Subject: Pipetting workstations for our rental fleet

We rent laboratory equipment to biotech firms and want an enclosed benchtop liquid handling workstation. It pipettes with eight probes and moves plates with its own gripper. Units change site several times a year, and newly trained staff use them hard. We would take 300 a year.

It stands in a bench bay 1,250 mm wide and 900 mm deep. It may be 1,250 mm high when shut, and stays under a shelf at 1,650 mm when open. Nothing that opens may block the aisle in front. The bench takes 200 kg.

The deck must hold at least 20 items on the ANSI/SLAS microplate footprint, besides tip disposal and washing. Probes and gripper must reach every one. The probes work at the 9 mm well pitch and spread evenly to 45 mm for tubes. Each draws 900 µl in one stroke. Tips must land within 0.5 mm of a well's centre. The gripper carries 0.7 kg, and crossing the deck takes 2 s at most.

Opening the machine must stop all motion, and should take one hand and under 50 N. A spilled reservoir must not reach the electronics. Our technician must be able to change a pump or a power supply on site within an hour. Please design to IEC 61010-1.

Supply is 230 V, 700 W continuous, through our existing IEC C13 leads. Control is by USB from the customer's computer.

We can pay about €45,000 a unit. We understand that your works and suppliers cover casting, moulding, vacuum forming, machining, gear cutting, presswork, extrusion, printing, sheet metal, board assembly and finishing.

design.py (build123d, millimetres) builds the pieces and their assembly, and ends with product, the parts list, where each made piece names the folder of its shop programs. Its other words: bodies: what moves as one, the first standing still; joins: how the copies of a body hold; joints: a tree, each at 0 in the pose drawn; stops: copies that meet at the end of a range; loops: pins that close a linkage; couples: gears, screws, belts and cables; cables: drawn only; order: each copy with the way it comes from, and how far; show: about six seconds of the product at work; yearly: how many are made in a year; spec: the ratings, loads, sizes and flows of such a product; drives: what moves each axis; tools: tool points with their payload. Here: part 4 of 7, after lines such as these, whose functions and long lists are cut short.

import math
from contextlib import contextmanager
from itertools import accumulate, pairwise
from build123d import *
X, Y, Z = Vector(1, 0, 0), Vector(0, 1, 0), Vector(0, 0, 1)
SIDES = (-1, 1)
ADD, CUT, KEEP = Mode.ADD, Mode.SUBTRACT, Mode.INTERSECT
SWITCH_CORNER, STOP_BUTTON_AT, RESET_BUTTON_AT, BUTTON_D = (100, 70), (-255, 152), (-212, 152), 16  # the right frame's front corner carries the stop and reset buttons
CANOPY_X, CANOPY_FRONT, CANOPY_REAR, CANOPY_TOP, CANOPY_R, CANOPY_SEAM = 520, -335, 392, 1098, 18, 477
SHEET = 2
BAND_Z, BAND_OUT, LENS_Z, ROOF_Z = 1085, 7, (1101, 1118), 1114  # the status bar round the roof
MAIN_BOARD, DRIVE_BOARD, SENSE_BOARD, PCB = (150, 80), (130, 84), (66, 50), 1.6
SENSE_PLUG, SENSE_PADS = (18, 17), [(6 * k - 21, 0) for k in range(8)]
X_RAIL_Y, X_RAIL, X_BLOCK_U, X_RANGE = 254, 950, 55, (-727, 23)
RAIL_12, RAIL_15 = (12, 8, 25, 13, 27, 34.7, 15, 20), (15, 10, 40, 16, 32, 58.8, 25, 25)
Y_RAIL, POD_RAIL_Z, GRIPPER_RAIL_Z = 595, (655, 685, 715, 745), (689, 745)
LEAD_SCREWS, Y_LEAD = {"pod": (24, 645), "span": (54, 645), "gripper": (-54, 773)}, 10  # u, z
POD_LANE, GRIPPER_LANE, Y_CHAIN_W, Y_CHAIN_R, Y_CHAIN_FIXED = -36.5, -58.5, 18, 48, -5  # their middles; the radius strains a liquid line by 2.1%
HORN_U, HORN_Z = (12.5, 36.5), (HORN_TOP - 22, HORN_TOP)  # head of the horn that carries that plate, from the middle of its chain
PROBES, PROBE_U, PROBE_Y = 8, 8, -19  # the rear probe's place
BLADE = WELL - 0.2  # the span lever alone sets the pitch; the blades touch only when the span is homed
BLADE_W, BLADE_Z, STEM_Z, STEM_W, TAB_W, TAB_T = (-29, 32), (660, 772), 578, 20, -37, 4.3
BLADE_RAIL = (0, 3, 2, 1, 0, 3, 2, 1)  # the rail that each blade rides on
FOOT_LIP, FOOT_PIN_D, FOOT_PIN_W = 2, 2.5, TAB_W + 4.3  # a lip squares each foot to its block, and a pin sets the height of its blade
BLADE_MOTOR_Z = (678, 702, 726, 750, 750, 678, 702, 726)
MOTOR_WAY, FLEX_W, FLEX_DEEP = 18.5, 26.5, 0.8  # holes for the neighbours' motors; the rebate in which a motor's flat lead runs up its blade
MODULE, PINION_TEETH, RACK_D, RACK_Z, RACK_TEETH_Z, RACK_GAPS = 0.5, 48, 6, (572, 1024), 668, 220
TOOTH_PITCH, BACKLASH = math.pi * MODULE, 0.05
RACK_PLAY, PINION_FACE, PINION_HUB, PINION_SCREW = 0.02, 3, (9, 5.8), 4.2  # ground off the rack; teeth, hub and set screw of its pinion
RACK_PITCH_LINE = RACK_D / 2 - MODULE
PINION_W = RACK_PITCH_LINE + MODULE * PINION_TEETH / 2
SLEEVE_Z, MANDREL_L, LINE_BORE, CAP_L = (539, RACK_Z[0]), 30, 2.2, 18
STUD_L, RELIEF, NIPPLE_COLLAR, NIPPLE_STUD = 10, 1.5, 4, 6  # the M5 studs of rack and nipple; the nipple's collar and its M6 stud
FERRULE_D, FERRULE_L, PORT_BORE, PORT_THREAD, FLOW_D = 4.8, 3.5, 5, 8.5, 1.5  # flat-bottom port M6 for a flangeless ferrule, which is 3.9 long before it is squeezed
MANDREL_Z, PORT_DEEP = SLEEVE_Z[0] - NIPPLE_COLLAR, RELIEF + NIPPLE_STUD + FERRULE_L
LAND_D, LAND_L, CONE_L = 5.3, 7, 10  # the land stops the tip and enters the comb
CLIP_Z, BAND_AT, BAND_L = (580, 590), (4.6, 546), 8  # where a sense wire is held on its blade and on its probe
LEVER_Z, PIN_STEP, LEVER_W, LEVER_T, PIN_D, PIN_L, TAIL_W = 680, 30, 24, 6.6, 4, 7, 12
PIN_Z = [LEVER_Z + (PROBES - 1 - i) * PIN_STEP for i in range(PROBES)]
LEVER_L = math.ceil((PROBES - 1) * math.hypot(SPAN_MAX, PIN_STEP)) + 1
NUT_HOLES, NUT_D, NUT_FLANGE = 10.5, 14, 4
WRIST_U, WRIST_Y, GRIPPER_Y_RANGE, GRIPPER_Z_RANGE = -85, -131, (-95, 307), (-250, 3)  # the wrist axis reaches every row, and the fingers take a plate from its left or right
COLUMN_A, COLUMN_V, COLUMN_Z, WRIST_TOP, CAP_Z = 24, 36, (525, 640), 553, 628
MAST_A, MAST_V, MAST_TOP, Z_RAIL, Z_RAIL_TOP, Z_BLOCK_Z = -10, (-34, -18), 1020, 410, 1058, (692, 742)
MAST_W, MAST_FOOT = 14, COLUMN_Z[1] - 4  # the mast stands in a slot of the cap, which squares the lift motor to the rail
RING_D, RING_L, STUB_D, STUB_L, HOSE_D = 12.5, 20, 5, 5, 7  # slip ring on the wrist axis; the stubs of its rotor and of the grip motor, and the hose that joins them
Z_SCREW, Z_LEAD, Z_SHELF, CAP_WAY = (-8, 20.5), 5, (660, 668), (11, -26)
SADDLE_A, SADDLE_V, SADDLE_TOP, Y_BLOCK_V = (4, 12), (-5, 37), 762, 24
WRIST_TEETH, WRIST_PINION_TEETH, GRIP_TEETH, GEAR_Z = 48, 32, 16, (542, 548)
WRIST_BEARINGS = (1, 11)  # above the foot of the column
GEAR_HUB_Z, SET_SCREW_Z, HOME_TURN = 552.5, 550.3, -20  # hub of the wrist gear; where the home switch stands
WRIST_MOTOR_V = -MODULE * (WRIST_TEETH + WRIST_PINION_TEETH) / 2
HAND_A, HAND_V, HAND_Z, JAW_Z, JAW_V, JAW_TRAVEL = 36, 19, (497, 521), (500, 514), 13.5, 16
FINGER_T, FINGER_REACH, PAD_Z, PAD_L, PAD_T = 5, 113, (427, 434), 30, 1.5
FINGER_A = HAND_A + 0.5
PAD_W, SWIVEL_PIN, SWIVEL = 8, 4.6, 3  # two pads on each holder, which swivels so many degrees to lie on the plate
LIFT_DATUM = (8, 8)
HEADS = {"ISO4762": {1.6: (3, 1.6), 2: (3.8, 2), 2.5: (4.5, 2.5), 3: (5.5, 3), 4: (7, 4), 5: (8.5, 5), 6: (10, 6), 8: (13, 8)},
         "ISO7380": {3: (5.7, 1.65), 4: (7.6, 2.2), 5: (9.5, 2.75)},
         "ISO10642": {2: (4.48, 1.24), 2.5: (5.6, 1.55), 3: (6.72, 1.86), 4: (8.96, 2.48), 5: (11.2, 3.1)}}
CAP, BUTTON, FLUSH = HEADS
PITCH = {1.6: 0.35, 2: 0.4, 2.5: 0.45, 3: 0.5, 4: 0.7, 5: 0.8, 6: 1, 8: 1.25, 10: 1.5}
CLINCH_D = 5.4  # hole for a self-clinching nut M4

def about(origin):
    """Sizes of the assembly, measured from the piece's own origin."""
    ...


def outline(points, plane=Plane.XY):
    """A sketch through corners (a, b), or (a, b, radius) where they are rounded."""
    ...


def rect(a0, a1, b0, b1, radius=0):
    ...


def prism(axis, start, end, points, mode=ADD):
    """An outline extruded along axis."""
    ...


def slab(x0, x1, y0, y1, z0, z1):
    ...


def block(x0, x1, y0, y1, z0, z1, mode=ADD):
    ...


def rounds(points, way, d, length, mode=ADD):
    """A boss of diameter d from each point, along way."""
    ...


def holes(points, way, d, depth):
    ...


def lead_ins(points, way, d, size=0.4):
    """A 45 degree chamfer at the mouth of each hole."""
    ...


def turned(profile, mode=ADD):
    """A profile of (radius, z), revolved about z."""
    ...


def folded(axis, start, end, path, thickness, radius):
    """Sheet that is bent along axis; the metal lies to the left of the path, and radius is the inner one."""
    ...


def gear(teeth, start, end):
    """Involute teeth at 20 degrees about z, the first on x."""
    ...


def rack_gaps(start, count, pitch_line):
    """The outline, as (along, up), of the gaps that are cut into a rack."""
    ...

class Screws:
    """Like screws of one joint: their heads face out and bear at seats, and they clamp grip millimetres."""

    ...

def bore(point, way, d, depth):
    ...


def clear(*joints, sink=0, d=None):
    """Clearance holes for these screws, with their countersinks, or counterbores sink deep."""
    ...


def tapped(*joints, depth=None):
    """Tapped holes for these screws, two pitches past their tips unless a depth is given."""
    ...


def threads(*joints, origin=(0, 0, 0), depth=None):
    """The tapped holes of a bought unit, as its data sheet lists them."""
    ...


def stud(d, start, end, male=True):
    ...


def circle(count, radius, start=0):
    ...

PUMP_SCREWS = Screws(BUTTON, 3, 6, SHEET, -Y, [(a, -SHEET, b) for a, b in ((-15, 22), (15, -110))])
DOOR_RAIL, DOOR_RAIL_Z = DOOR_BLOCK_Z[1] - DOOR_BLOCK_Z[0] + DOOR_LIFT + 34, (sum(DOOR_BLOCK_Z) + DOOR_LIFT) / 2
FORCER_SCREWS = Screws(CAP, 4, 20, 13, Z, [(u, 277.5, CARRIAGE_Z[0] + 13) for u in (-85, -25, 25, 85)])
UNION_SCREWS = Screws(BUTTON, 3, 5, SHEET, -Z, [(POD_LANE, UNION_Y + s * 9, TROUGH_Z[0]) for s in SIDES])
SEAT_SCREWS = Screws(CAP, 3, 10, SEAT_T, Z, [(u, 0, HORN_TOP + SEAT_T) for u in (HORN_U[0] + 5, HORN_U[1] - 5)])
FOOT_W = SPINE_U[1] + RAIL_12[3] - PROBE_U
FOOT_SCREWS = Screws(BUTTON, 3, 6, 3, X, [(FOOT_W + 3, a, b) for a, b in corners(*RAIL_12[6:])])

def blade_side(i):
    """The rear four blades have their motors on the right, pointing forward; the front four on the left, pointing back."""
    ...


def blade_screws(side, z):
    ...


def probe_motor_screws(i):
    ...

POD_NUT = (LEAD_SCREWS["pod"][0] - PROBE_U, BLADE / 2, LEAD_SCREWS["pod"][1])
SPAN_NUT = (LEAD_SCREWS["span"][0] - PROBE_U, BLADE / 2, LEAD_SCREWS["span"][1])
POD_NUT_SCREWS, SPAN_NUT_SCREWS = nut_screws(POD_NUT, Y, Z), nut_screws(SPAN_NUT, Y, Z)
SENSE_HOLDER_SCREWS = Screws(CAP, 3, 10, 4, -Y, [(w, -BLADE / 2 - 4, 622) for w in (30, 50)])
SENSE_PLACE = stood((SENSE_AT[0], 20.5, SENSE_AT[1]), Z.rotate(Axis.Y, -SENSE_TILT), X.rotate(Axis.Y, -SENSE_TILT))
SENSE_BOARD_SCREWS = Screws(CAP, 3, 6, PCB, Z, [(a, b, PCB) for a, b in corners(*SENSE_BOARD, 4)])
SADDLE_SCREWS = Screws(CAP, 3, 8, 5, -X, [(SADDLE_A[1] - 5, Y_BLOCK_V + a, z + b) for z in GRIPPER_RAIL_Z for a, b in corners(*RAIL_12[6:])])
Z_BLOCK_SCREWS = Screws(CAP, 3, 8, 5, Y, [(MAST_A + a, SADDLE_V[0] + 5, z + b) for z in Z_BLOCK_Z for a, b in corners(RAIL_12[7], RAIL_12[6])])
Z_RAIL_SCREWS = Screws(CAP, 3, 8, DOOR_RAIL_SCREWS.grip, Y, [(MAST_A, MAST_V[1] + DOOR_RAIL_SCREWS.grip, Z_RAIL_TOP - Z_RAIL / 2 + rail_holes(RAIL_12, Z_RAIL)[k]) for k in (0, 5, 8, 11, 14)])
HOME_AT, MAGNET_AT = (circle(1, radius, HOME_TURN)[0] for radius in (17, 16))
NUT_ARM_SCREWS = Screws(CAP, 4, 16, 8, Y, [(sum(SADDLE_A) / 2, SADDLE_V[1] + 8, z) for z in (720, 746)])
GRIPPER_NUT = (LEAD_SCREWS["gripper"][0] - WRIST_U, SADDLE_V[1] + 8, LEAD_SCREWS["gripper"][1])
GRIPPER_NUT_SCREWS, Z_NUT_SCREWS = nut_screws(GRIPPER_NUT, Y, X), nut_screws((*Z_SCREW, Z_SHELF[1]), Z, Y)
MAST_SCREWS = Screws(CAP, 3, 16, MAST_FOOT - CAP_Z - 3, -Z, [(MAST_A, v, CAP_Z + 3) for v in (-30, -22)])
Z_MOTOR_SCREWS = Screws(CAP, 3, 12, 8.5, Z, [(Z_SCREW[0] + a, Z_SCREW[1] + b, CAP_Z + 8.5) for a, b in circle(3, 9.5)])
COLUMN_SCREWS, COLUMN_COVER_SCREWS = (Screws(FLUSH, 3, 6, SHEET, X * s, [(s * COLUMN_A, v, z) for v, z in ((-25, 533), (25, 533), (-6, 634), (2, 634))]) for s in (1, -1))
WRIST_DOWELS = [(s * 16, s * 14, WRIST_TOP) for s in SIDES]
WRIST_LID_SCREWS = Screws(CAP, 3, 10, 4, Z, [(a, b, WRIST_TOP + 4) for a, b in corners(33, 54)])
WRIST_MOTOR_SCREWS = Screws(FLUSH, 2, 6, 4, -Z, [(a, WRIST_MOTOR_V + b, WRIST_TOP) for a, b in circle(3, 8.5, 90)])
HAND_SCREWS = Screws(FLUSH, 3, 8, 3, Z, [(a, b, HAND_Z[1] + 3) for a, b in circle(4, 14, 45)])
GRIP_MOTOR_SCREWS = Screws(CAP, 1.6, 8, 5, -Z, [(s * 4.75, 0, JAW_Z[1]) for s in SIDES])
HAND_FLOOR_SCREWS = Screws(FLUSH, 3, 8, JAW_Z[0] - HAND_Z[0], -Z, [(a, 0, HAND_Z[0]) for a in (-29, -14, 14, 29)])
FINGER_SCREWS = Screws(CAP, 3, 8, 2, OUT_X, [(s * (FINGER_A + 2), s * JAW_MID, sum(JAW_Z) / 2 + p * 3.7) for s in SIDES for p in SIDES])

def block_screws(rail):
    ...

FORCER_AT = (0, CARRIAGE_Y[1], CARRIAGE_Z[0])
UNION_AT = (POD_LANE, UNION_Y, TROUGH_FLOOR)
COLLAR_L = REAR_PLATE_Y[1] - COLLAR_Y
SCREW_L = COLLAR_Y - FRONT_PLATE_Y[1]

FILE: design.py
def make_y_lead_screw():
    seat = 3.004  # 6 k5
    with BuildPart() as screw:
        turned([(0, -SCREW_L - 7), (2.6, -SCREW_L - 7), (seat, -SCREW_L - 6.6), (seat, -SCREW_L), (4, -SCREW_L), (4, 2 - SCREW_L), (5, 3 - SCREW_L), (5, -3), (4, -2), (4, 0), (seat, 0), (seat, COLLAR_L), (3, COLLAR_L), (3, 39.6), (2.6, 40), (0, 40)])
    return screw.part


def make_z_lead_screw():  # its clamp hub sits on the motor's shaft
    with BuildPart() as screw:
        turned([(2, 0), (6, 0), (6, 10), (4, 10), (4, 299.5), (3.5, 300), (0, 300), (0, 10.5), (2, 10.5)])
    return screw.part


def make_lead_nut(screw_d):  # its flange lies on z = 0 and its body points to -z
    with BuildPart() as nut:
        prism(Z, 0, NUT_FLANGE, rect(-14, 14, -7.5, 7.5, 7))
        turned([(0, 0), (NUT_D / 2 - 0.02, 0), (NUT_D / 2 - 0.02, -11.5), (NUT_D / 2 - 0.5, -12), (0, -12)])
        holes([(0, 0, NUT_FLANGE)], -Z, screw_d + 0.1, 20)
        holes([(s * NUT_HOLES, 0, 0) for s in SIDES], Z, 3.4, NUT_FLANGE)
    return nut.part


def make_coupling():
    with BuildPart() as coupling:
        turned([(3, 0), (4, 0), (4, 1), (8, 1), (8, 9), (6.5, 9), (6.5, 15), (8, 15), (8, 23), (2, 23), (2, 12), (3, 12)])
    return coupling.part


def make_ring(inside, outside, width=5):
    with BuildPart() as ring:
        turned(rect(inside / 2, outside / 2, 0, width))
    return ring.part


# Motors: diameter, length, pilot diameter, shaft diameter and length, screws; the face is z = 0, the shaft points to +z
MOTORS = {"Y": (26, 78, 12, 4, 22, Screws(CAP, 3, 4, 0, Z, [(a, b, 0) for a, b in circle(3, 9.5, 90)])),
          "Probe": (16, 56, 6, 3, 8.7, Screws(CAP, 2, 2.5, 0, Z, [(0, s * 6, 0) for s in SIDES])),
          "Lift": (26, 64, 12, 4, 23, Screws(CAP, 3, 3.5, 0, Z, [(a, b, 0) for a, b in circle(3, 9.5)])),
          "Wrist": (22, 66, 10, 4, 15, Screws(CAP, 2, 2.5, 0, Z, [(a, b, 0) for a, b in circle(3, 8.5, -90)])),
          "Grip": (13, 42, 6, 3, 14, Screws(CAP, 1.6, 3, 0, Z, [(s * 4.75, 0, 0) for s in SIDES]))}
FLATS, FLAT_DEEP = {"Probe": 5.9, "Wrist": 6, "Grip": 6}, 0.5  # lengths of the flats that drive the pinions


def make_motor(kind):
    d, length, pilot, shaft, _, screws = MOTORS[kind]
    seams = [p for z in (-0.35 * length, 9 - length) for p in ((d / 2, z), (d / 2 - 0.4, z), (d / 2 - 0.4, z - 0.6), (d / 2, z - 0.6))]
    with BuildPart() as motor:
        turned([(shaft / 2 + 0.02, 1.5), (pilot / 2 - 0.3, 1.5), (pilot / 2, 1.2), (pilot / 2, 0), (d / 2, 0), *seams, (d / 2, 0.5 - length), (d / 2 - 0.5, -length), (0, -length), (0, -15.05), (shaft / 2 + 0.02, -15.05)])
        if kind == "Grip":  # its lead leaves through a stub on the axis
            turned([(0, -length), (STUB_D / 2, -length), (STUB_D / 2, 0.4 - length - STUB_L), (STUB_D / 2 - 0.4, -length - STUB_L), (0, -length - STUB_L)])
        tapped(screws)
    return motor.part


def make_motor_shaft(kind):
    shaft, length = MOTORS[kind][3:5]
    with BuildPart() as rotor:
        turned([(0, -15), (shaft / 2, -15), (shaft / 2, length - 0.3), (shaft / 2 - 0.3, length), (0, length)])
        if kind in FLATS:
            block(shaft / 2 - FLAT_DEEP, shaft, -shaft, shaft, length - FLATS[kind], length, CUT)
    return rotor.part


# ================================================================ Pod
BLADE_AT = (0, 0, STEM_Z)
BUSH_L, BUSH_D, BUSH_RELIEF = 12, 7.5, (3.25, 56)  # radius and half angle of the relief over the teeth
RACK_CHANNEL, CHANNEL_FLOOR = rect(-3.6, 3.6, STEM_Z + BUSH_L + 1, BLADE_Z[1] - BUSH_L - 1, 3.2), BLADE / 2 - 0.9


def make_blade(i):
    side, level, motor_z, half = blade_side(i), POD_RAIL_Z[BLADE_RAIL[i]], BLADE_MOTOR_Z[i], BLADE / 2
    (w0, w1), (z0, z1), top, heel, reach = BLADE_W, BLADE_Z, PIN_Z[i] + 7, POD_RAIL_Z[0] - 12, POD_LANE - PROBE_U + HORN_U[0]
    lobe = {0: [(6, 628, 3.2), (28, 628, 4), (28, z0, 3.2), (w1, z0)], PROBES - 1: [(6, 616, 3.2), (57, 616, 4), (57, 662, 4), (w1, 662, 3.2)]}.get(i, [(6, z0, 3.2), (w1, z0, 2)])
    tail = [(w1, top, 1), (TAIL_W, top, 1), (TAIL_W, z1, 3.2)] if top > z1 else [(w1, z1, 2)]  # reaches up to its pin in the span lever
    horn = [(-8, z1, 3.2), (-8, HORN_Z[1], 1), (reach, HORN_Z[1], 1), (reach, HORN_Z[0], 2), (-22, HORN_Z[0], 6), (-22, z1, 3.2)] * (i == 0)  # carries the pod's chain
    ways = [(blade_side(k) * PINION_W, BLADE_MOTOR_Z[k]) for k in range(PROBES) if 0 < (i - k) * blade_side(k) < 8]
    with BuildPart() as blade, about(BLADE_AT):
        prism(Y, -half, half, [(w0, z1, 2), (w0, level + 12, 3.2), (TAB_W, level + 12, 1), (TAB_W, level - 12, 1), *([(w0, level - 12, 3.2)] if level > POD_RAIL_Z[0] else []), (w0, heel), (-6, heel, 3.2),
                               (-6, 606, 3.2), (-STEM_W, 606, 2), (-STEM_W, STEM_Z, 2), (STEM_W, STEM_Z, 2), (STEM_W, 606, 2), (6, 606, 3.2), *lobe, *tail, *horn])
        holes([(w, -half, z) for w, z in ways], Y, MOTOR_WAY, BLADE)  # its neighbours' motors pass
        for s in SIDES:
            lead_ins([(w, s * half, z) for w, z in ways], Y * -s, MOTOR_WAY)
        open_face = side * half
        prism(Y, open_face, -side * CHANNEL_FLOOR, RACK_CHANNEL, CUT)
        holes([(side * PINION_W, open_face, motor_z)], Y * -side, MODULE * (PINION_TEETH + 4), BLADE - 2.5)
        holes([(side * PINION_W, open_face, motor_z)], Y * -side, 6.02, BLADE)
        block(side * PINION_W, side * (1 - TAB_W), open_face, side * 1.2, motor_z - 2.5, motor_z + 2.5, CUT)  # way to the pinion's set screw
        lane, rim, edge = side * (FLEX_W - 2), side * (PINION_W + 7), side * 33 if side > 0 else w0
        prism(Y, -open_face, side * (FLEX_DEEP - half), [(edge, motor_z - 3), (rim, motor_z - 3, 2.2), (rim, motor_z + 3, 2.2), (lane, motor_z + 3), (lane, max(top, z1) + 1), (edge, max(top, z1) + 1)], CUT)
        clear(probe_motor_screws(i))
        for point, way in (((0, 0, STEM_Z), Z), ((0, 0, z1), -Z)):
            holes([point], way, BUSH_D - 0.02, BUSH_L + 5)
            lead_ins([point], way, BUSH_D - 0.02, 0.3)
        prism(Y, 0, -side * half, rect(TAB_W - 5, w0, level - 20, level + 20), CUT)  # lap for the foot, whose face the tab's edge butts on
        clear(blade_screws(side, level), sink=2)
        holes([(FOOT_PIN_W, -half, level)], Y, FOOT_PIN_D + 0.02, BLADE)
        lead_ins([(FOOT_PIN_W, open_face, level)], Y * -side, FOOT_PIN_D + 0.02, 0.3)
        if i == 0:
            holes([(p.X + POD_LANE - PROBE_U, 0, HORN_Z[1]) for p, _ in SEAT_SCREWS.seats], -Z, 3, 9)
        holes([(w1, 0, PIN_Z[i])], -X, 3, 6)
        if i in (0, PROBES - 1):
            nut, screws = (POD_NUT, POD_NUT_SCREWS) if i == 0 else (SPAN_NUT, SPAN_NUT_SCREWS)
            holes([(nut[0], -half, nut[2])], Y, NUT_D + 0.1, BLADE)
            tapped(screws, depth=BLADE)
        if i == PROBES - 1:
            holes([(POD_NUT[0], -half, POD_NUT[2])], Y, NUT_D + 0.1, BLADE)
            tapped(SENSE_HOLDER_SCREWS, depth=BLADE)
    return blade.part


BLADE_FOOT_AT = (FOOT_W, 0, 0)


def make_blade_foot():  # its lip is pushed against the block's ground side, and its face squares the blade
    face, edge = TAB_W, RAIL_12[4] / 2
    with BuildPart() as foot, about(BLADE_FOOT_AT):
        prism(X, FOOT_W - FOOT_LIP, face, rect(-11.5, 11.5, -edge - FOOT_LIP, edge + 0.2, 1))
        block(FOOT_W - FOOT_LIP, FOOT_W, -11.5, 11.5, -edge, edge + 0.2, CUT)
        block(face, BLADE_W[0] - 0.3, 0, TAB_T, -11.5, 11.5)
        clear(FOOT_SCREWS, sink=3)
        tapped(blade_screws(-1, 0), depth=TAB_T)
        holes([(FOOT_PIN_W, 0, 0)], Y, FOOT_PIN_D - 0.02, TAB_T)
    return foot.part


def make_rack_bush():  # bears only on the rack's smooth back and flanks, and is reamed again once pressed in; its flange lies on z = 0
    radius, angle = BUSH_RELIEF
    spread = 2 * radius * math.tan(math.radians(angle))
    with BuildPart() as bush:
        turned([(RACK_D / 2 + 0.01, -1), (4.3, -1), (4.3, 0), (BUSH_D / 2 + 0.01, 0), (BUSH_D / 2 + 0.01, BUSH_L - 0.3), (BUSH_D / 2 - 0.29, BUSH_L), (RACK_D / 2 + 0.01, BUSH_L)])
        sector = Solid.extrude(outline([(0, 0), (2 * radius, -spread), (2 * radius, spread)], Plane.XY.offset(-1)).face(), Z * (BUSH_L + 1))
        add(sector & bore(Vector(0, 0, -1), Z, 2 * radius, BUSH_L + 1), mode=CUT)
    return bush.part


def make_wire_clip():  # its back lies on z = 0
    with BuildPart() as clip:
        prism(Y, -5, 5, rect(-4, 4, 0, 4, 0.8))
        holes([(0, -5, 2)], Y, 1.2, 10)
    return clip.part


def make_wire_band():  # shrunk on the sleeve over the sense wire, so that no pull reaches its soldered end
    with BuildPart() as band:
        rounds([(0, 0, 0)], Z, 8.6, BAND_L)
        rounds([(BAND_AT[0], 0, 0)], Z, 1.7, BAND_L)
        holes([(0, 0, 0)], Z, 7.96, BAND_L)
        holes([(BAND_AT[0], 0, 0)], Z, 1.1, BAND_L)
    return band.part


def stud_profile(shoulder, way, d=5, length=STUD_L):
    """A stud with its relief, from the shoulder to the tip."""
    root = d / 2 - 0.75 * PITCH[d]
    return [(r, shoulder + way * z) for r, z in ((root, 0), (root, RELIEF), (d / 2, RELIEF), (d / 2, RELIEF + length - 0.5), (d / 2 - 0.5, RELIEF + length))]


RACK_L, SLEEVE_L, SOCKET_L = RACK_Z[1] - RACK_Z[0], SLEEVE_Z[1] - SLEEVE_Z[0], RELIEF + STUD_L + 1

def make_probe_rack():  # the liquid line runs through it
    ends = (-RELIEF - STUD_L, RACK_L + RELIEF + STUD_L)
    with BuildPart() as rack:
        turned([(LINE_BORE / 2, ends[0]), *stud_profile(0, -1)[::-1], ((RACK_D - RACK_PLAY) / 2, 0), ((RACK_D - RACK_PLAY) / 2, RACK_L), *stud_profile(RACK_L, 1), (LINE_BORE / 2, ends[1])])
        prism(Y, -RACK_D, RACK_D, [(up, along) for along, up in rack_gaps(RACK_TEETH_Z - RACK_Z[0], RACK_GAPS, RACK_PITCH_LINE)], CUT)
    return rack.part


def make_rack_cap():  # takes the pull of the line's loop, and lands on the bush 1 mm past the stroke
    with BuildPart() as cap:
        turned([(2.5, 0), (3.7, 0), (4, 0.3), (4, CAP_L - 1), (3, CAP_L), (0.95, CAP_L), (0.95, SOCKET_L), (2.5, SOCKET_L)])
    return cap.part


def make_probe_sleeve():  # insulates nipple and mandrel for level sensing
    with BuildPart() as sleeve:
        turned([(2.5, 0), (3.7, 0), (4, 0.3), (4, SLEEVE_L - 0.3), (3.7, SLEEVE_L), (2.5, SLEEVE_L), (2.5, SLEEVE_L - SOCKET_L), (LINE_BORE / 2, SLEEVE_L - SOCKET_L), (LINE_BORE / 2, SOCKET_L), (2.5, SOCKET_L)])
    return sleeve.part


WIRE_GROOVE = (6.6, RELIEF)  # diameter and width


def make_contact_nipple():  # presses the line's ferrule into the mandrel; the sense wire is soldered into its groove once it is tight
    (groove_d, width), top = WIRE_GROOVE, NIPPLE_COLLAR
    low, high = (top - width) / 2, (top + width) / 2
    with BuildPart() as nipple:
        turned([(LINE_BORE / 2, -RELIEF - NIPPLE_STUD), *stud_profile(0, -1, 6, NIPPLE_STUD)[::-1], (4, 0), (4, low), (groove_d / 2, low), (groove_d / 2, high), (4, high), (4, top),
                *stud_profile(top, 1), (LINE_BORE / 2, top + RELIEF + STUD_L)])
    return nipple.part


def make_line_ferrule():  # as squeezed; it is set on the line's end in plain sight, and turns in its lock ring, so that the mandrel doesn't twist the line
    with BuildPart() as ferrule:
        turned([(1, 0), (FERRULE_D / 2, 0), (FERRULE_D / 2, 1.2), (2, 1.2), (2, 1.5), (FERRULE_D / 2, 1.5), (FERRULE_D / 2, FERRULE_L), (1, FERRULE_L)])
    return ferrule.part


def make_tip_mandrel():  # the cone takes a conductive tip up to the land, which is narrower than the tip
    land, shoulder = CONE_L - MANDREL_L, CONE_L + LAND_L - MANDREL_L
    with BuildPart() as mandrel:
        turned([(FLOW_D / 2, -MANDREL_L), (1.8, -MANDREL_L), (2.1, 0.5 - MANDREL_L), (2.4, land), (LAND_D / 2, land), (LAND_D / 2, shoulder), (3.5, shoulder), (4, shoulder + 0.5), (4, 0),
                (3, 0), (3, -PORT_THREAD), (PORT_BORE / 2, -PORT_THREAD), (PORT_BORE / 2, -PORT_DEEP), (FLOW_D / 2, -PORT_DEEP)])
    return mandrel.part


def pinion_bore(kind):
    """Radius of the bore, and the distance of its flat."""
    radius = MOTORS[kind][3] / 2 + 0.02
    return radius, radius - FLAT_DEEP


def make_pinion(kind, teeth, width):  # driven by the flat of its shaft, and bonded there
    radius, flat = pinion_bore(kind)
    with BuildPart() as pinion:
        gear(teeth, 0, width)
        add(bore(Vector(), Z, 2 * radius, width) - slab(flat, radius, -radius, radius, 0, width), mode=CUT)
    return pinion.part


def make_probe_pinion():  # the flat of its bore drives, and a set screw on that flat keeps it on
    (hub_d, length), (radius, flat) = PINION_HUB, pinion_bore("Probe")
    with BuildPart() as pinion:
        gear(PINION_TEETH, 0, PINION_FACE)
        rounds([(0, 0, 0)], Z, hub_d, length)
        add(bore(Vector(), Z, 2 * radius, length) - slab(flat, radius, -radius, radius, 0, length), mode=CUT)
        holes([(0, 0, PINION_SCREW)], X, 2, hub_d)
    return pinion.part


def make_span_lever():  # turns on the front blade's pin; the other seven pins run in its slot, with 0.02 of play that doesn't add up
    r, first = PIN_D / 2 + 0.01, PIN_STEP - 2
    with BuildPart() as lever:
        prism(Z, 0, LEVER_T, rect(-LEVER_W / 2, LEVER_L + LEVER_W / 2 - 2, -LEVER_W / 2, LEVER_W / 2, LEVER_W / 2))
        holes([(0, 0, 0)], Z, 2 * r, LEVER_T)
        prism(Z, 0, LEVER_T, rect(first - r, LEVER_L + r, -r, r, r), CUT)
    return lever.part


def make_pivot_screw(shoulder, thread):  # its shoulder stands on z = 0
    with BuildPart() as screw:
        turned([(0, -thread), (1.2, -thread), (1.5, 0.3 - thread), (1.5, 0), (2, 0), (2, shoulder), (3.25, shoulder), (3.25, shoulder + 2), (0, shoulder + 2)])
        prism(Z, shoulder + 0.5, shoulder + 2, circle(6, 1.15), CUT)
    return screw.part


SENSE_HOLDER_AT = (40, -BLADE / 2, 622)


def make_sense_holder():
    a, b, tray = SENSE_BOARD[0] / 2 + 2, SENSE_BOARD[1] / 2 + 2, Plane(SENSE_PLACE)
    with BuildPart() as holder, about(SENSE_HOLDER_AT):
        add(tray * (slab(-a, a, -b, b, -7, 0) - slab(10 - a, a - 10, 2 - b, b - 2, -5, 1) - slab(2 - a, a - 2, 10 - b, b - 10, -5, 1)))
        prism(Y, -BLADE / 2 - 0.5, -BLADE / 2 - 4, [(25, 590), (42, 582), (56, 587), (56, 600), (25, 600)])
        prism(Y, -BLADE / 2, -BLADE / 2 - 4, [(25, 590), (34, 590), (34, 608), (56, 616), (56, 627, 2), (25, 627, 2)])
        add([tray * bore(Vector(p.X, p.Y, 0), -Z, 4, 7) for p, _ in SENSE_BOARD_SCREWS.seats], mode=CUT)
        add([tray * bore(Vector(*pad, 0), -Z, 2.8, 7) for pad in SENSE_PADS], mode=CUT)  # the sense wires leave here
        clear(SENSE_HOLDER_SCREWS)
    return holder.part


# ================================================================ Gripper
SADDLE_AT = (SADDLE_A[1], SADDLE_V[0], Z_SHELF[0])


def make_gripper_saddle():
    (a0, a1), (v0, v1), left = SADDLE_A, SADDLE_V, MAST_A - 14.5
    with BuildPart() as saddle, about(SADDLE_AT):
        block(left, a1, v0, v1, Z_SHELF[0], SADDLE_TOP)
        prism(X, left, a0, [(v0 + 8, Z_SHELF[1], 3.2), (v1 + 1, Z_SHELF[1]), (v1 + 1, SADDLE_TOP + 1), (v0 + 8, SADDLE_TOP + 1)], CUT)
        clear(SADDLE_SCREWS, Z_BLOCK_SCREWS, sink=3)
        prism(Z, *Z_SHELF, rect(left - 10, Z_SCREW[0] + 7.5, Z_SCREW[1] - 7.5, Z_SCREW[1] + 7.5, 7.5), CUT)  # the nut finds its screw before it is tightened
        tapped(Z_NUT_SCREWS, depth=8)
        tapped(NUT_ARM_SCREWS)
    return saddle.part


NUT_ARM_AT = GRIPPER_NUT


def make_nut_arm():  # its horn carries the gripper's chain
    near, far = (GRIPPER_LANE - WRIST_U - u for u in HORN_U)
    (a0, a1), v, (a, _, z) = SADDLE_A, SADDLE_V[1], GRIPPER_NUT
    with BuildPart() as arm, about(NUT_ARM_AT):
        prism(Y, v, v + 8, [(a0 - 3, 712, 2), (a1, 712, 2), (a1, z - 10.5, 3.2), (a + 15, z - 10.5, 3), (a + 15, z + 10.5, 3), (a1, z + 10.5, 3.2),
                            (a1, HORN_Z[0] - 10), (near, HORN_Z[0]), (near, HORN_Z[1], 1), (far, HORN_Z[1], 1), (far, HORN_Z[0], 2), (a0 - 3, HORN_Z[0], 6)])
        holes([GRIPPER_NUT], -Y, NUT_D + 0.1, 8)
        holes([(GRIPPER_LANE - WRIST_U - p.X, v + 4, HORN_Z[1]) for p, _ in SEAT_SCREWS.seats], -Z, 3, 9)
        tapped(GRIPPER_NUT_SCREWS, depth=8)
        clear(NUT_ARM_SCREWS)
    return arm.part


MAST_AT = (MAST_A, MAST_V[0], MAST_FOOT)


def make_mast():
    with BuildPart() as mast, about(MAST_AT):
        block(MAST_A - MAST_W / 2, MAST_A + MAST_W / 2, *MAST_V, MAST_FOOT, MAST_TOP)
        tapped(MAST_SCREWS, Z_RAIL_SCREWS)
    return mast.part


COLUMN_AT = (0, 0, COLUMN_Z[0])
CORE = rect(SHEET - COLUMN_A, COLUMN_A - SHEET, SHEET - COLUMN_V + 0.1, COLUMN_V - SHEET - 0.1, 2.5)


def make_column_shell():
    with BuildPart() as shell, about(COLUMN_AT):
        folded(Z, *COLUMN_Z, [(SHEET - COLUMN_A + 0.2, -COLUMN_V), (COLUMN_A, -COLUMN_V), (COLUMN_A, COLUMN_V), (SHEET - COLUMN_A + 0.2, COLUMN_V)], SHEET, SHEET)
        clear(COLUMN_SCREWS)
    return shell.part


def make_column_cover():
    with BuildPart() as cover, about(COLUMN_AT):
        prism(X, -COLUMN_A, SHEET - COLUMN_A, rect(-COLUMN_V, COLUMN_V, *COLUMN_Z, 2))
        clear(COLUMN_COVER_SCREWS)
    return cover.part


COLUMN_CAP_AT = (0, 0, CAP_Z)


def make_column_cap():
    half, end = MAST_W / 2 + 0.03, MAST_V[1]
    with BuildPart() as cap, about(COLUMN_CAP_AT):
        prism(Z, CAP_Z, COLUMN_Z[1], CORE)
        block(MAST_A - half, MAST_A + half, -COLUMN_V, end, MAST_FOOT, COLUMN_Z[1], CUT)
        for s in SIDES:  # reliefs for the mast's corners
            prism(Z, MAST_FOOT, COLUMN_Z[1], rect(MAST_A + s * half - 2.2, MAST_A + s * half + 2.2, end - 4.4, end, 2.1), CUT)
        holes([COLUMN_CAP_AT], Z, RING_D + 0.1, 12)
        lead_ins([(0, 0, COLUMN_Z[1])], -Z, RING_D + 0.1)
        holes([(*Z_SCREW, CAP_Z)], Z, 12.02, 2)
        holes([(*Z_SCREW, CAP_Z)], Z, 6.5, 12)
        lead_ins([(*Z_SCREW, CAP_Z)], Z, 12.02)
        holes([(*CAP_WAY, CAP_Z)], Z, 12, 12)  # cable way
        holes([(*LIFT_DATUM, CAP_Z)], Z, 3, 12)
        clear(MAST_SCREWS, Z_MOTOR_SCREWS, sink=5)
        tapped(COLUMN_SCREWS, COLUMN_COVER_SCREWS)
    return cap.part


def make_slip_ring():
    with BuildPart() as stator:
        turned([(STUB_D / 2 + 0.02, 0), (RING_D / 2 - 0.3, 0), (RING_D / 2, 0.3), (RING_D / 2, RING_L), (0, RING_L), (0, RING_L - 2.95), (STUB_D / 2 + 0.02, RING_L - 2.95)])
    return stator.part


def make_slip_ring_rotor():
    with BuildPart() as rotor:
        turned([(0, -STUB_L - 1), (STUB_D / 2 - 0.4, -STUB_L - 1), (STUB_D / 2, -STUB_L - 0.6), (STUB_D / 2, RING_L - 3), (0, RING_L - 3)])
    return rotor.part


def make_lift_datum():  # meets the saddle 1 mm past the lift's range, before the screw's hub reaches its nut
    with BuildPart() as post:
        prism(Z, 0, 16, circle(6, 3.18))
        rounds([(0, 0, 0)], -Z, 3, 6)
    return post.part


def make_wrist_housing():  # bearings 6803
    z = COLUMN_Z[0]
    with BuildPart() as housing, about(COLUMN_AT):
        prism(Z, z, WRIST_TOP, CORE)
        holes([(0, 0, z)], Z, 23.5, 30)
        holes([(0, 0, z + WRIST_BEARINGS[0])], Z, 25.99, 15)
        holes([(0, 0, z + 16)], Z, 28, 12)
        holes([(0, WRIST_MOTOR_V, z + 16)], Z, 20, 12)
        lead_ins([(0, 0, z + 16)], -Z, 25.99)
        holes([(*HOME_AT, z)], Z, 4.05, WRIST_TOP - z)
        holes([(0, 0, SET_SCREW_Z)], -X, 2.8, COLUMN_A)  # way to the gear's set screw
        holes(WRIST_DOWELS, -Z, 3.98, 8)
        lead_ins(WRIST_DOWELS, -Z, 3.98)
        tapped(WRIST_LID_SCREWS, COLUMN_SCREWS, COLUMN_COVER_SCREWS)
    return housing.part


def make_wrist_spacer():  # between the outer rings
    length = WRIST_BEARINGS[1] - WRIST_BEARINGS[0] - 5
    with BuildPart() as spacer:
        turned([(11.75, 0), (12.65, 0), (12.95, 0.3), (12.95, length), (11.75, length)])
    return spacer.part


WRIST_LID_AT = (0, 0, WRIST_TOP)


def make_wrist_lid():
    with BuildPart() as lid, about(WRIST_LID_AT):
        prism(Z, WRIST_TOP, WRIST_TOP + 4, rect(-21.5, 21.5, -33, 33, 3))
        holes([(0, WRIST_MOTOR_V, WRIST_TOP)], Z, 10.02, 4)
        lead_ins([(0, WRIST_MOTOR_V, WRIST_TOP + 4)], -Z, 10.02)
        holes([(0, 0, WRIST_TOP)], Z, 15, 4)
        holes([(*HOME_AT, WRIST_TOP)], Z, 3.5, 4)
        holes(WRIST_DOWELS, Z, 4.02, 4)
        lead_ins(WRIST_DOWELS, Z, 4.02)
        clear(WRIST_LID_SCREWS, WRIST_MOTOR_SCREWS)
    return lid.part


WRIST_SHAFT_AT = (0, 0, HAND_Z[1])


def make_wrist_shaft():  # hollow: the grip motor stands inside
    z, top, seat = HAND_Z[1], GEAR_HUB_Z, 8.505  # 17 k5
    with BuildPart() as shaft, about(WRIST_SHAFT_AT):
        turned([(6.8, z - 2), (8.2, z - 2), (8.5, z - 1.7), (8.5, z), (18.5, z), (18.5, z + 3), (9.7, z + 3), (9.7, z + 5), (seat, z + 5), (seat, GEAR_Z[0] - 1), (8.485, GEAR_Z[0] - 0.5), (8.485, top - 0.4), (8.1, top), (6.8, top)])
        holes([(0, 0, SET_SCREW_Z)], -X, 2.2, 9)  # seat of the set screw's point
        holes([(*MAGNET_AT, z)], Z, 3.05, 3)
        clear(HAND_SCREWS)
    return shaft.part


WRIST_GEAR_AT = (0, 0, GEAR_Z[0] - 1)


def make_wrist_gear():  # lies on the upper bearing, and is locked to the shaft by a set screw
    height = GEAR_HUB_Z - WRIST_GEAR_AT[2]
    with BuildPart() as wheel:
        gear(WRIST_TEETH, 1, 7)
        rounds([(0, 0, 0)], Z, 19.4, 1)
        rounds([(0, 0, 7)], Z, 22.4, height - 7)
        holes([(0, 0, 0)], Z, 17, height)
        lead_ins([(0, 0, 0)], Z, 17, 0.3)
        holes([(0, 0, SET_SCREW_Z - WRIST_GEAR_AT[2])], -X, 2.5, 12)
    return wheel.part


def make_home_switch():
    with BuildPart() as switch:
        rounds([(0, 0, 0)], Z, 4, 22)
    return switch.part


def make_home_magnet():
    with BuildPart() as magnet:
        rounds([(0, 0, 0)], Z, 3, 3)
    return magnet.part


HAND_AT = (0, 0, HAND_Z[1])
RING_Z, HOSE_Z = COLUMN_Z[1] - RING_L, HAND_Z[1] - 2 + MOTORS["Grip"][1]
JAW_TIP = MODULE * GRIP_TEETH / 2 - MODULE


def make_hand():
    with BuildPart() as hand, about(HAND_AT):
        prism(Z, JAW_Z[0], HAND_Z[1], rect(-HAND_A, HAND_A, -HAND_V, HAND_V, 1))
        add([slab(-HAND_A, HAND_A, s * (JAW_TIP - 0.08), s * (JAW_V + 0.08), *JAW_Z) for s in SIDES], mode=CUT)  # ways of the jaws
        holes([(0, 0, JAW_Z[0])], Z, 14.5, JAW_Z[1] - JAW_Z[0])
        holes([HAND_AT], -Z, 17.02, 2)
        lead_ins([HAND_AT], -Z, 17.02)
        holes([HAND_AT], -Z, 6.02, 7)
        clear(GRIP_MOTOR_SCREWS)
        tapped(HAND_SCREWS, depth=7)
        tapped(HAND_FLOOR_SCREWS)
    return hand.part


def make_hand_floor():
    with BuildPart() as floor, about(HAND_AT):
        prism(Z, HAND_Z[0], JAW_Z[0], rect(-HAND_A, HAND_A, -HAND_V, HAND_V, 1))
        clear(HAND_FLOOR_SCREWS)
    return floor.part


JAW_GAPS, JAW_FIRST_GAP = 19, -14.5 * TOOTH_PITCH


def make_jaw(teeth=True):  # the right one; coated with PTFE, it leaves 17 N or more of its 33 N for the pads
    with BuildPart() as jaw, about(HAND_AT):
        block(1 - HAND_A, FINGER_A, JAW_TIP, JAW_V, JAW_Z[0] + 0.08, JAW_Z[1] - 0.08)
        if teeth:
            prism(Z, *JAW_Z, [(along, -up) for along, up in rack_gaps(JAW_FIRST_GAP, JAW_GAPS, -JAW_TIP - MODULE)], CUT)
        tapped(FINGER_SCREWS)
    return jaw.part


def finger_at(side):
    return (side * FINGER_A, 0, HAND_Z[0])


def make_finger(side):
    z0, z1, tip = HAND_Z[0], PAD_Z[1], -FINGER_REACH
    with BuildPart() as finger, about(finger_at(side)):
        prism(X, side * FINGER_A, side * (FINGER_A + FINGER_T), [(HAND_V, HAND_Z[1] - 2, 2), (-HAND_V, HAND_Z[1] - 2, 2), (-HAND_V, z0 + 2, 3.2), (-33, z0 + 2, 6), (tip - 7, z1 + 7, 3), (tip - 7, z1),
                                                                (tip + 7, z1), (tip + 7, z1 + 5, 3.2), (-31, z0 - 7, 5), (HAND_V, z0 - 7, 4)])
        clear(FINGER_SCREWS, sink=3)
        holes([(side * PAD_HOLDER_AT[0], tip, z1)], Z, 3, 6)
        holes([(side * PAD_HOLDER_AT[0], tip + SWIVEL_PIN, z1)], Z, 2.48, 5.5)
    return finger.part


PAD_HOLDER_AT = (FINGER_A + FINGER_T / 2, -FINGER_REACH, PAD_Z[1])


def make_pad_holder():  # swivels on a shoulder screw, as far as the pin in its second hole allows
    (a, v, _), z = PAD_HOLDER_AT, PAD_Z[0] + 0.05
    with BuildPart() as holder, about(PAD_HOLDER_AT):
        prism(Z, z, PAD_Z[1] - 0.05, rect(a - 3.5, a + 3.5, v - PAD_L / 2, v + PAD_L / 2, 1))
        holes([(a, v, z)], Z, PIN_D + 0.03, PIN_L)
        holes([(a, v + SWIVEL_PIN, z)], Z, 3.02, PIN_L)
    return holder.part


def make_finger_pad():
    with BuildPart() as pad:
        block(-PAD_W / 2, PAD_W / 2, -3, 3, 0, PAD_T)
    return pad.part


# ================================================================ Standard parts
def make_screw(kind, d, length):
    across, high = HEADS[kind][d]
    head = {CAP: [(d / 2, 0), (across / 2, 0), (across / 2, 0.9 * high), (0.45 * across, high), (0, high)],
            BUTTON: [(d / 2, 0), (across / 2, 0), (across / 2, 0.3 * high, 0.25 * high), (0.3 * across, high), (0, high)],
            FLUSH: [(d / 2, -high), (across / 2, 0), (0, 0)]}[kind]
    top = 0 if kind == FLUSH else high
    with BuildPart() as screw:
        turned([(0, -length), (0.4 * d, -length), (d / 2, 0.1 * d - length), *head])
        prism(Z, top - 0.55 * high, top, circle(6, (0.46 if kind == CAP else 0.36) * d), CUT)
    return screw.part


def make_set_screw(d):
    with BuildPart() as screw:
        turned([(0, -3), (d / 2 - 0.3, -3), (d / 2, -2.7), (d / 2, 0), (0, 0)])
        prism(Z, -1.2, 0, circle(6, 0.3 * d), CUT)
    return screw.part


def make_lock_nut():
    with BuildPart() as nut:
        prism(Z, 0, 2.4, circle(6, 3.18))
        rounds([(0, 0, 2.4)], Z, 5.2, 1.6)
        holes([(0, 0, 0)], Z, 3, 4)
    return nut.part


def make_dowel(d, length):
    with BuildPart() as dowel:
        turned([(0, 0), (d / 2 - 0.3, 0), (d / 2, 0.3), (d / 2, length - 0.3), (d / 2 - 0.3, length), (0, length)])
    return dowel.part


def make_insert():
    with BuildPart() as insert:
        turned(rect(1.5, 2, -4, 0))
    return insert.part


def make_standoff():
    return make_ring(3, 4.2, 8)


def make_clinch_nut():
    with BuildPart() as nut:
        turned([(2, -0.9), (CLINCH_D / 2, -0.9), (CLINCH_D / 2, 0), (3.95, 0), (3.95, 2), (2, 2)])
    return nut.part


def make_roof_post():
    with BuildPart() as post:
        prism(Z, 0, ROOF_Z - CANOPY_TOP, circle(6, 7 / math.sqrt(3)))
        turned([(0, 0), (1.5, 0), (1.5, -1.05), (2, -1.05), (2, -7.7), (1.7, -8), (0, -8)])
        holes([(0, 0, ROOF_Z - CANOPY_TOP)], -Z, 4, 8)
    return post.part


HEXAGON_STANDOFF_MALE_M = 3  # both threads, major diameter
HEXAGON_STANDOFF_MALE_PITCH = 0.5  # thread pitch
HEXAGON_STANDOFF_MALE_L = 6  # length of the hexagon, the height that it gives
HEXAGON_STANDOFF_MALE_STUD = 6  # stud length
HEXAGON_STANDOFF_MALE_AF = 5.5  # width across flats
HEXAGON_STANDOFF_MALE_DEPTH = 4.5  # female thread depth


def make_hexagon_standoff_male_standoff():
    up, down = (Align.CENTER, Align.CENTER, Align.MIN), (Align.CENTER, Align.CENTER, Align.MAX)
    with BuildPart() as standoff:
        Cylinder(0.59 * HEXAGON_STANDOFF_MALE_AF, HEXAGON_STANDOFF_MALE_L, align=up)
        chamfer(standoff.edges().filter_by(GeomType.CIRCLE), 0.08 * HEXAGON_STANDOFF_MALE_AF)  # turned ends, which cut the hexagon's corners
        with BuildSketch():
            RegularPolygon(HEXAGON_STANDOFF_MALE_AF / 2, 6, major_radius=False, rotation=30)
        extrude(amount=HEXAGON_STANDOFF_MALE_L, mode=Mode.INTERSECT)
        with Locations((0, 0, HEXAGON_STANDOFF_MALE_L)):
            Cylinder(HEXAGON_STANDOFF_MALE_M / 2, HEXAGON_STANDOFF_MALE_DEPTH, align=down, mode=Mode.SUBTRACT)  # female thread, at its major diameter
        Cylinder(HEXAGON_STANDOFF_MALE_M / 2 - 0.65 * HEXAGON_STANDOFF_MALE_PITCH, 1.5 * HEXAGON_STANDOFF_MALE_PITCH, align=down)  # undercut
        with Locations((0, 0, -1.5 * HEXAGON_STANDOFF_MALE_PITCH)):
            Cylinder(HEXAGON_STANDOFF_MALE_M / 2, HEXAGON_STANDOFF_MALE_STUD - 1.5 * HEXAGON_STANDOFF_MALE_PITCH, align=down)  # stud
        chamfer(standoff.edges().group_by(Axis.Z)[0], 0.6 * HEXAGON_STANDOFF_MALE_PITCH)
    return standoff.part


# ================================================================ Pieces
AL, AL_SHEET, AL_PROFILE, STAINLESS = "aluminium 6061-T6", "aluminium 5052-H32", "aluminium 6063-T6", "stainless steel 304"
WHITE, BRIGHT, BLACK, GREY = "#f1f1ef paint", "aluminium", "#1b1b1c anodised", "#7f8683 paint"
PIECES = {}


def made(material, finish, *names, **more):
    for name in names:
        PIECES[name] = {"folder": name.lower().replace(" ", "_"), "material": material, "finish": finish, **more}


def bought(unit, material, finish, grams, *names, **more):
    for name in names:
        PIECES[name] = {"bought": unit, "material": material, "finish": finish, "grams": grams, **more}


def handed(*names):
    return [f"{name} {hand}" for name in names for hand in HANDS.values()]


HANDS = {-1: "left", 1: "right"}
DECKS = ["Deck left", "Deck middle", "Deck right"]
WAY_SEALS = ["Way seal left", "Way seal right", "Way seal device"]  # in the order of DECK_WAYS
BLADES = [f"Blade {letter}" for letter in "ABCDEFGH"]
made("ABS", WHITE, *handed("Side cover"), "Door skin")
made("PA12", WHITE, "Status corner", "Camera mount")
made("PA12", "#232321 plastic", "Arm nose", "Sense holder")
made("acrylic", "clear", "Door pane", "Side pane", "Side pane right", "Rear pane", "Roof pane", "Canopy end pane", "Canopy side pane")
made("acrylic", "#0fd04a plastic", "Status lens long", "Status lens short")
made(AL_SHEET, WHITE, "Skirt", "Canopy end", *handed("Canopy side", "Tower cover"), "Pump housing", "Pump plate", "Pump hood", "Rear shelf")
made(AL_SHEET, "#8c2a2c paint", *handed("Side frame"))
made(AL_SHEET, "#c6c7c9 paint", "Handle insert", *handed("Arm cover"), "Tube guide")
made(AL_SHEET, GREY, "Bin wall", "Bin back")
made(AL, GREY, "Waste post")
made(AL_SHEET, BRIGHT, *handed("Door carrier"), "Electronics tray", "Chain bracket", "Hatch lid", "Side hatch lid", "Harness trough", "Chain seat")
made(AL_SHEET, "#1b1b1c paint", "Skirt bracket")
made(AL_SHEET, BLACK, "Column shell")
made(AL_SHEET, "#5b554c paint", "Column cover")
made(AL_PROFILE, WHITE, *handed("Front tower", "Rear tower"), "Side tie", "Front beam", "Top beam", "Rear beam", "Status band long", "Status band short", "Cable duct")
made(AL_PROFILE, BRIGHT, "Roof member long", "Roof member short", "Roof purlin", "Board web")
made(AL_PROFILE, BLACK, "Cross member", "Stand long", "Stand short")
made(AL, BLACK, "Bearer", "Nest", *BLADES, "Blade foot", "Gripper saddle", "Nut arm", "Mast", "Column cap", "Wrist housing", "Wrist lid", "Hand", "Hand floor", *handed("Finger"))
made(AL, BRIGHT, *DECKS, "Cover boss", "End stop", "X stop", "Bin dock", "Span lever", "Door bar", "Door head rail", "Hood bar", "Tower spacer", "Plate spacer", "Wrist spacer", "X carriage", "Rear plate", "Front plate", "Back plate", "Spine", "Front shoe", "Pad holder")
made("stainless steel 303", "stainless steel", "Screw collar", "Wrist shaft")
made(STAINLESS, "stainless steel", "Probe rack", threads=[stud(5, -RELIEF, -RELIEF - STUD_L), stud(5, RACK_L + RELIEF, RACK_L + RELIEF + STUD_L)])
made("stainless steel 316", "stainless steel", "Tip mandrel", threads=[stud(6, 0, -PORT_THREAD, False)])
made("brass C360", "brass", "Contact nipple", threads=[stud(6, -RELIEF, -RELIEF - NIPPLE_STUD), stud(5, NIPPLE_COLLAR + RELIEF, NIPPLE_COLLAR + RELIEF + STUD_L)])
made(STAINLESS, "stainless steel", "Tip stripper")
made("stainless spring steel 301", "stainless steel", "Float leaf")
made("brass C360", "brass", "Probe pinion", "Wrist pinion", "Grip pinion", "Wrist gear")
made("stainless steel 303", "#2a2a2a paint", "Jaw")
made("acetal (POM)", "black plastic", "Probe sleeve", threads=[stud(5, 0, SOCKET_L, False), stud(5, SLEEVE_L, SLEEVE_L - SOCKET_L, False)])
made("acetal (POM)", "white plastic", "Rack cap", threads=[stud(5, 0, SOCKET_L, False)])
made("acetal (POM)", "white plastic", "Wash station", "Rack bush", "Door guide")
made("rubber NBR", "black rubber", "Finger pad", "Hatch gasket", "Side hatch gasket", *WAY_SEALS)
made("felt", "grey felt", "Door brake pad")
made("FR4", "green", "Main board", "Drive board", "Sense board")
RAILS = {"X": (RAIL_15, X_RAIL), "Y": (RAIL_12, Y_RAIL), "Z": (RAIL_12, Z_RAIL), "Door": (RAIL_12, DOOR_RAIL)}
for axis_name, (size, rail_length) in RAILS.items():
    guide = f"profile rail and carriage miniature {size[0]}, {'long, 6.37' if size is RAIL_15 else 'standard, 2.84'} kN, {rail_length} long"
    bought(guide, "bearing steel", "ground steel", round(rail_length * (1.06 if size is RAIL_15 else 0.65)), f"{axis_name} rail")
    bought(guide, "bearing steel", "ground steel", 92 if size is RAIL_15 else 34, f"{axis_name} block", threads=threads(block_screws(size)))
MOTOR_UNITS = {"Y": ("DC servo motor 26 mm, 24 V, 34 W, 1.4 A, 0.075 N m, 3300 rpm, with encoder and index", 210),
               "Probe": ("DC planetary gear motor 16 mm, 24 V, 12 W, 28:1, 0.38 N m, 260 rpm, back-driving torque 0.04 N m, with encoder and flat lead", 62),
               "Lift": ("DC servo motor 26 mm, 24 V, 26 W, 1.1 A, 0.065 N m, 2800 rpm, with thrust bearings for 150 N, encoder and power-off brake 0.1 N m", 190),
               "Wrist": ("DC planetary gear motor 22 mm, 24 V, 6 W, 100:1, 0.5 N m, 60 rpm, with encoder", 115),
               "Grip": ("DC planetary gear motor 13 mm, 24 V, 2.5 W, 275:1, 0.3 N m, 45 rpm, with encoder", 34)}
for motor_kind, (motor_unit, motor_grams) in MOTOR_UNITS.items():
    shaft_grams = round(7.85e-3 * math.pi * MOTORS[motor_kind][3] ** 2 / 4 * (MOTORS[motor_kind][4] + 15), 1)
    bought(motor_unit, "steel", "black steel", round(motor_grams - shaft_grams), f"{motor_kind} motor", threads=threads(MOTORS[motor_kind][5]))
    bought(motor_unit, "steel", "steel", shaft_grams, f"{motor_kind} motor shaft")
for axis_name, screw_unit, screw_grams in (("Y", f"lead screw 10 x {Y_LEAD}, ends machined, with anti-backlash nut", 340), ("Z", f"lead screw 8 x {Z_LEAD} with clamp hub and anti-backlash nut", 110)):
    bought(screw_unit, "stainless steel", "stainless steel", screw_grams, f"{axis_name} lead screw")
    bought(screw_unit, "acetal", "black plastic", 6, f"{axis_name} lead nut")
LINEAR_MOTOR = "ironless linear servo motor 48 V, 100 N rated, 240 N peak, with Hall sensors"
bought(LINEAR_MOTOR, "steel", "#4a4743 paint", 8400, "Magnet track")
bought(LINEAR_MOTOR, "copper", "black plastic", 260, "Forcer", threads=threads(FORCER_SCREWS, origin=FORCER_AT))
bought("self-adhesive scale tape for a linear encoder, 1 um, 980 long", "stainless steel", "stainless steel", 18, "Scale tape")
bought("absolute linear encoder read head, 1 um, 5 V", "aluminium", "aluminium", 30, "Read head")
PUMP = "syringe pump 24 V 12 W, 30 mm stroke, stepper with encoder and lead screw, 3-port valve, 1 mL syringe, CAN, separate logic supply"
bought(PUMP, "aluminium", "#2c2a28 paint", 820, "Pump drive", threads=threads(PUMP_SCREWS))
bought(PUMP, "stainless steel", "stainless steel", 70, "Pump valve")
bought(PUMP, "glass", "clear", 8, "Syringe barrel")

bought(PUMP, "stainless steel", "stainless steel", 22, "Syringe plunger")
bought("energy chain 30 x 16, pitch 30, with end brackets", "PA6", "#262422 plastic", 5, "Chain link", "Chain fixed end", "Chain moving end")
bought("ferrite sleeve 16 x 28, bore 5.5, in a plastic case", "ferrite", "#77787a plastic", 18, "Ferrite")
bought("snap-in panel manifold, one quick coupling to eight tubes of 2 mm", "PP", "white plastic", 8, "Fluid inlet")
bought("rubber grommet, bore 4.5, for a hole of 8.5 in 2 mm sheet", "rubber", "black rubber", 0.4, "Tower grommet")
bought("rubber grommet, bore 4.5, for a hole of 8.5 in 3 mm sheet", "rubber", "black rubber", 0.4, "Shelf grommet")
bought("rubber grommet, bore 33, for a hole of 38 in 10 mm plate", "rubber", "black rubber", 7, "Deck grommet")
bought("nylon cable bush 6.5 x 10, bore 4.2", "PA6", "white plastic", 0.2, "Band bush")
bought("self-adhesive closed-cell foam tape 9 x 3, 742 long", "foam", "black foam", 3, "Deck seal")
bought("hose barb M8 x 16 for hose of bore 6", "PP", "white plastic", 2, "Hose barb", threads=[stud(8, 0, -16)])
bought("snap-in panel quick coupling for hose of bore 6, 4 mm panel", "PP", "white plastic", 7, "Waste outlet")
bought("self-adhesive wire clip 8 x 10, for wire of 0.7", "PA6", "black plastic", 0.3, "Wire clip")
bought("nylon cable tie saddle 12 x 12 x 10, with brass thread M3", "PA6", "white plastic", 1.6, "Tie mount", threads=[stud(3, 0, 6, False)])
bought("self-adhesive nylon cable tie saddle 12 x 12 x 10", "PA6", "white plastic", 1.4, "Column tie mount")
bought("heat-shrink tube 9.5, 8 long", "PVC", "black plastic", 0.1, "Wire band")
bought("energy chain 18 x 16, pitch 30, with end brackets", "PA6", "#262422 plastic", 4, "Y chain link", "Y chain fixed end", "Y chain moving end")
bought("in-line connector for eight tubes of 2, 30 bar, two halves with a face seal", "PEEK", "#b9a67c plastic", 10, "Line union", threads=threads(UNION_SCREWS, origin=UNION_AT))
bought("snap-in blanking plug for a hole of 12 in 2 mm sheet", "PA6", "white plastic", 0.5, "Blanking plug")
bought("insulating boot for a C14 inlet module", "rubber", "black rubber", 7, "Inlet boot")
DOOR_SWITCH = "coded magnetic safety switch 24 V, two channels, with its magnet"
bought(DOOR_SWITCH, "PBT", "red plastic", 14, "Door switch")
bought(DOOR_SWITCH, "PBT", "red plastic", 10, "Door magnet")
BUTTON_THREAD = {"male": True, "d": BUTTON_D, "pitch": 1, "from": [0, 0, -1], "to": [0, 0, -14]}
for button_name, button_unit, head_colour, bezel_colour in (("Stop", "emergency stop button 16 mm, 24 V 2 A, latching, two break contacts", "red", "yellow"), ("Reset", "push button 16 mm, 24 V 2 A, one make contact", "blue", "black")):
    bought(button_unit, "PA6", f"{bezel_colour} plastic", 12, f"{button_name} button", threads=[BUTTON_THREAD])
    bought(button_unit, "PA6", f"{head_colour} plastic", 4, f"{button_name} button head")
bought("panel nut M16 x 1", "brass", "brass", 4, "Button nut", threads=[{**BUTTON_THREAD, "male": False, "from": [0, 0, 0], "to": [0, 0, 4]}])
bought("hexagon post M3 x 16 with stud", "brass", "brass", 3.5, "Lift datum", threads=[stud(3, 0, -6)])
bought("male-female hexagon standoff M4 x 16 + 8, 7 across flats, brass", "brass", "brass", 5.7, "Roof post", threads=[stud(4, -1.05, -8), stud(4, 16, 8, False)])
bought("male-female hexagon standoff M3 x 6 + 6, 5.5 across flats, brass", "brass", "brass", 1.41, "Board post", threads=[stud(3, -0.75, -6), stud(3, 6, 1.5, False)])
bought("flangeless ferrule with stainless lock ring, for tube of 2 in a flat-bottom port M6, 100 bar", "ETFE", "white plastic", 0.2, "Line ferrule")
LUG = "crimp ring terminal M4, blue, 1.5-2.5 mm2"
bought(LUG, "copper, tinned", "tin", 0.74, "Ring terminal")
bought(LUG, "pvc", "blue plastic", 0.09, "Terminal sleeve")
bought("serrated lock washer DIN 6798 A M4", "spring steel", "zinc steel", 0.2, "Serrated washer")
bought("heavy washer DIN 7349 M3, 9 x 1", "steel", "zinc steel", 0.4, "Carrier washer")
bought("aluminium round spacer M4 x 15, plain, outside 8", "aluminium", "aluminium", 1.4, "Rope post", "Trough post")
bought("aluminium round spacer M4 x 10, plain, outside 8", "aluminium", "aluminium", 1, "Upper rope post")
bought("aluminium round spacer M3 x 10, plain, outside 6", "aluminium", "aluminium", 0.5, "Lift stop")
bought("swaged eye terminal M4 for wire rope of 1.2", "stainless steel", "stainless steel", 1, "Rope eye")
bought("Hall switch 3.3 V, smooth barrel 4 x 22, with lead", "stainless steel", "stainless steel", 2, "Home switch")
SLIP_RING = "capsule slip ring 12.5 x 20, six ways of 2 A, gold contacts"
bought(SLIP_RING, "PBT", "black plastic", 4, "Slip ring")
bought(SLIP_RING, "PBT", "black plastic", 1, "Slip ring rotor")
bought("silicone hose 5 x 7, 58 long", "silicone", "white plastic", 1.3, "Ring hose")
bought("clamp coupling 16 x 23, bores 6 and 4", "aluminium", "aluminium", 9, "Coupling")
bought("shoulder screw 4 x 7, M3, hardened, with locking patch", "alloy steel", "blackened steel", 1.4, "Lever pin", "Pad pivot", threads=[stud(3, 0, -5)])
BUFFER = "rubber foot with stud 15 x 10, M4 x 10, 9 kg"
bought(BUFFER, "zinc steel", "zinc steel", 2.39, "Buffer stud", threads=[stud(4, 0, 10)])
bought(BUFFER, "rubber", "black rubber", 1.53, "Buffer")
X_BUFFER = "elastomer buffer 17 x 16 on a steel post of 10 with stud M4 x 10, 6 J in 7 mm"
bought(X_BUFFER, "zinc steel", "zinc steel", 6.2, "X buffer stud", threads=[stud(4, 0, 10)])
bought(X_BUFFER, "TPU", "black rubber", 3.5, "X buffer")
RAIL_BUFFER = "polyurethane stop ring 26 x 4.5 on a steel bush for M3, 1 J in 3 mm"
bought(RAIL_BUFFER, "steel", "zinc steel", 1.6, "Rail buffer bush")
bought(RAIL_BUFFER, "TPU", "black rubber", 2.6, "Rail buffer")
GRIPPER_BUFFER = "polyurethane stop ring 32 x 4.5 on a steel bush for M3, 1 J in 3 mm"
bought(GRIPPER_BUFFER, "steel", "zinc steel", 1.6, "Gripper buffer bush")
bought(GRIPPER_BUFFER, "TPU", "black rubber", 4.1, "Gripper buffer")
bought("twin constant-force spring balancer 2 x 16 N, two wire ropes of 800 mm", "spring steel", "black plastic", 120, "Door balancer")
bought("levelling foot M10, base 34, rubber pad", "steel", "black steel", 60, "Levelling foot", threads=[stud(10, 13, 34)])
bought("levelling foot M10 with lobed hand wheel 42", "steel", "black plastic", 55, "Wheel foot", threads=[stud(10, 14, 34)])
bought("LED light bar 24 V 14 W, 900 long, with clips", "aluminium", "#fff6e6 plastic", 260, "Deck lamp")
bought("self-adhesive RGB LED strip 24 V 7 W, 984 long", "PET", "white plastic", 22, "Status strip long")
bought("self-adhesive RGB LED strip 24 V 5 W, 671 long", "PET", "white plastic", 15, "Status strip short")
bought("safety light curtain sensor 24 V 3 W, 492 high, resolution 38, two outputs", "aluminium", "#2a2a2a paint", 240, "Light curtain")
bought("wide-angle USB camera 5 V 1 W", "ABS", "black plastic", 18, "Camera")
bought("snap-in panel socket, D-sub 9, CAN and 24 V", "PBT", "grey plastic", 8, "CAN socket")
bought("snap-in panel socket, USB A", "PBT", "grey plastic", 6, "USB socket")
bought("snap-in panel socket, USB B", "PBT", "grey plastic", 6, "Host socket")
bought("USB hub 24 V 15 W, seven ports of 500 mA, self-powered", "ABS", "black plastic", 60, "USB hub")
bought("cable plug, D-sub 9", "PVC", "#55565a plastic", 18, "CAN plug")
bought("IEC appliance inlet with switch and fuse, C14, 10 A, snap-in, 2 mm", "PA6", "black plastic", 28, "Mains inlet")
bought("conduction-cooled power supply 48 V 350 W, 7.3 A, 127 x 76 x 35, with cover", "aluminium", "aluminium", 480, "Motor supply")
bought("conduction-cooled power supply 24 V 350 W, 14.6 A, 127 x 76 x 35, with cover", "aluminium", "aluminium", 480, "Logic supply")
bought("servo drive 48 V, 5 A rated, 12 A peak, CAN, safe torque off, braking resistor", "aluminium", "black paint", 310, "X servo drive")
bought("safety relay 24 V 2 W, three inputs of two channels, monitored manual reset, three contacts of 12 A with an off-delay of 0.3 s", "PA6", "yellow plastic", 210, "Safety relay")
bought("fan 24 V 2 W, 60 x 15", "PBT", "black plastic", 35, "Fan")
bought("earth terminal block, M4", "brass", "brass", 22, "Earth terminal", threads=[stud(4, 0, 10, False)])
bought("tip box, 96 tips of 250 uL", "PP", "#96205f plastic", 95, "Tip box magenta", prop=True)
bought("tip box, 96 tips of 250 uL", "PP", "#b5203c plastic", 95, "Tip box red", prop=True)
bought("tip box, 96 tips of 1000 uL", "PP", "#a8511c plastic", 180, "Tip box tall", prop=True)
bought("deep-well plate, 96 wells", "PP", "#d9d9dc plastic", 90, "Deep-well plate", prop=True)
bought("deep-well plate, 24 wells", "PP", "#cfcba6 plastic", 100, "Reagent plate", prop=True)
bought("rack of 96 storage tubes", "PP", "#2b2c2a plastic", 130, "Tube rack", prop=True)
bought("rack of 24 sample tubes", "PP", "#e4e0dc plastic", 140, "Sample rack", prop=True)
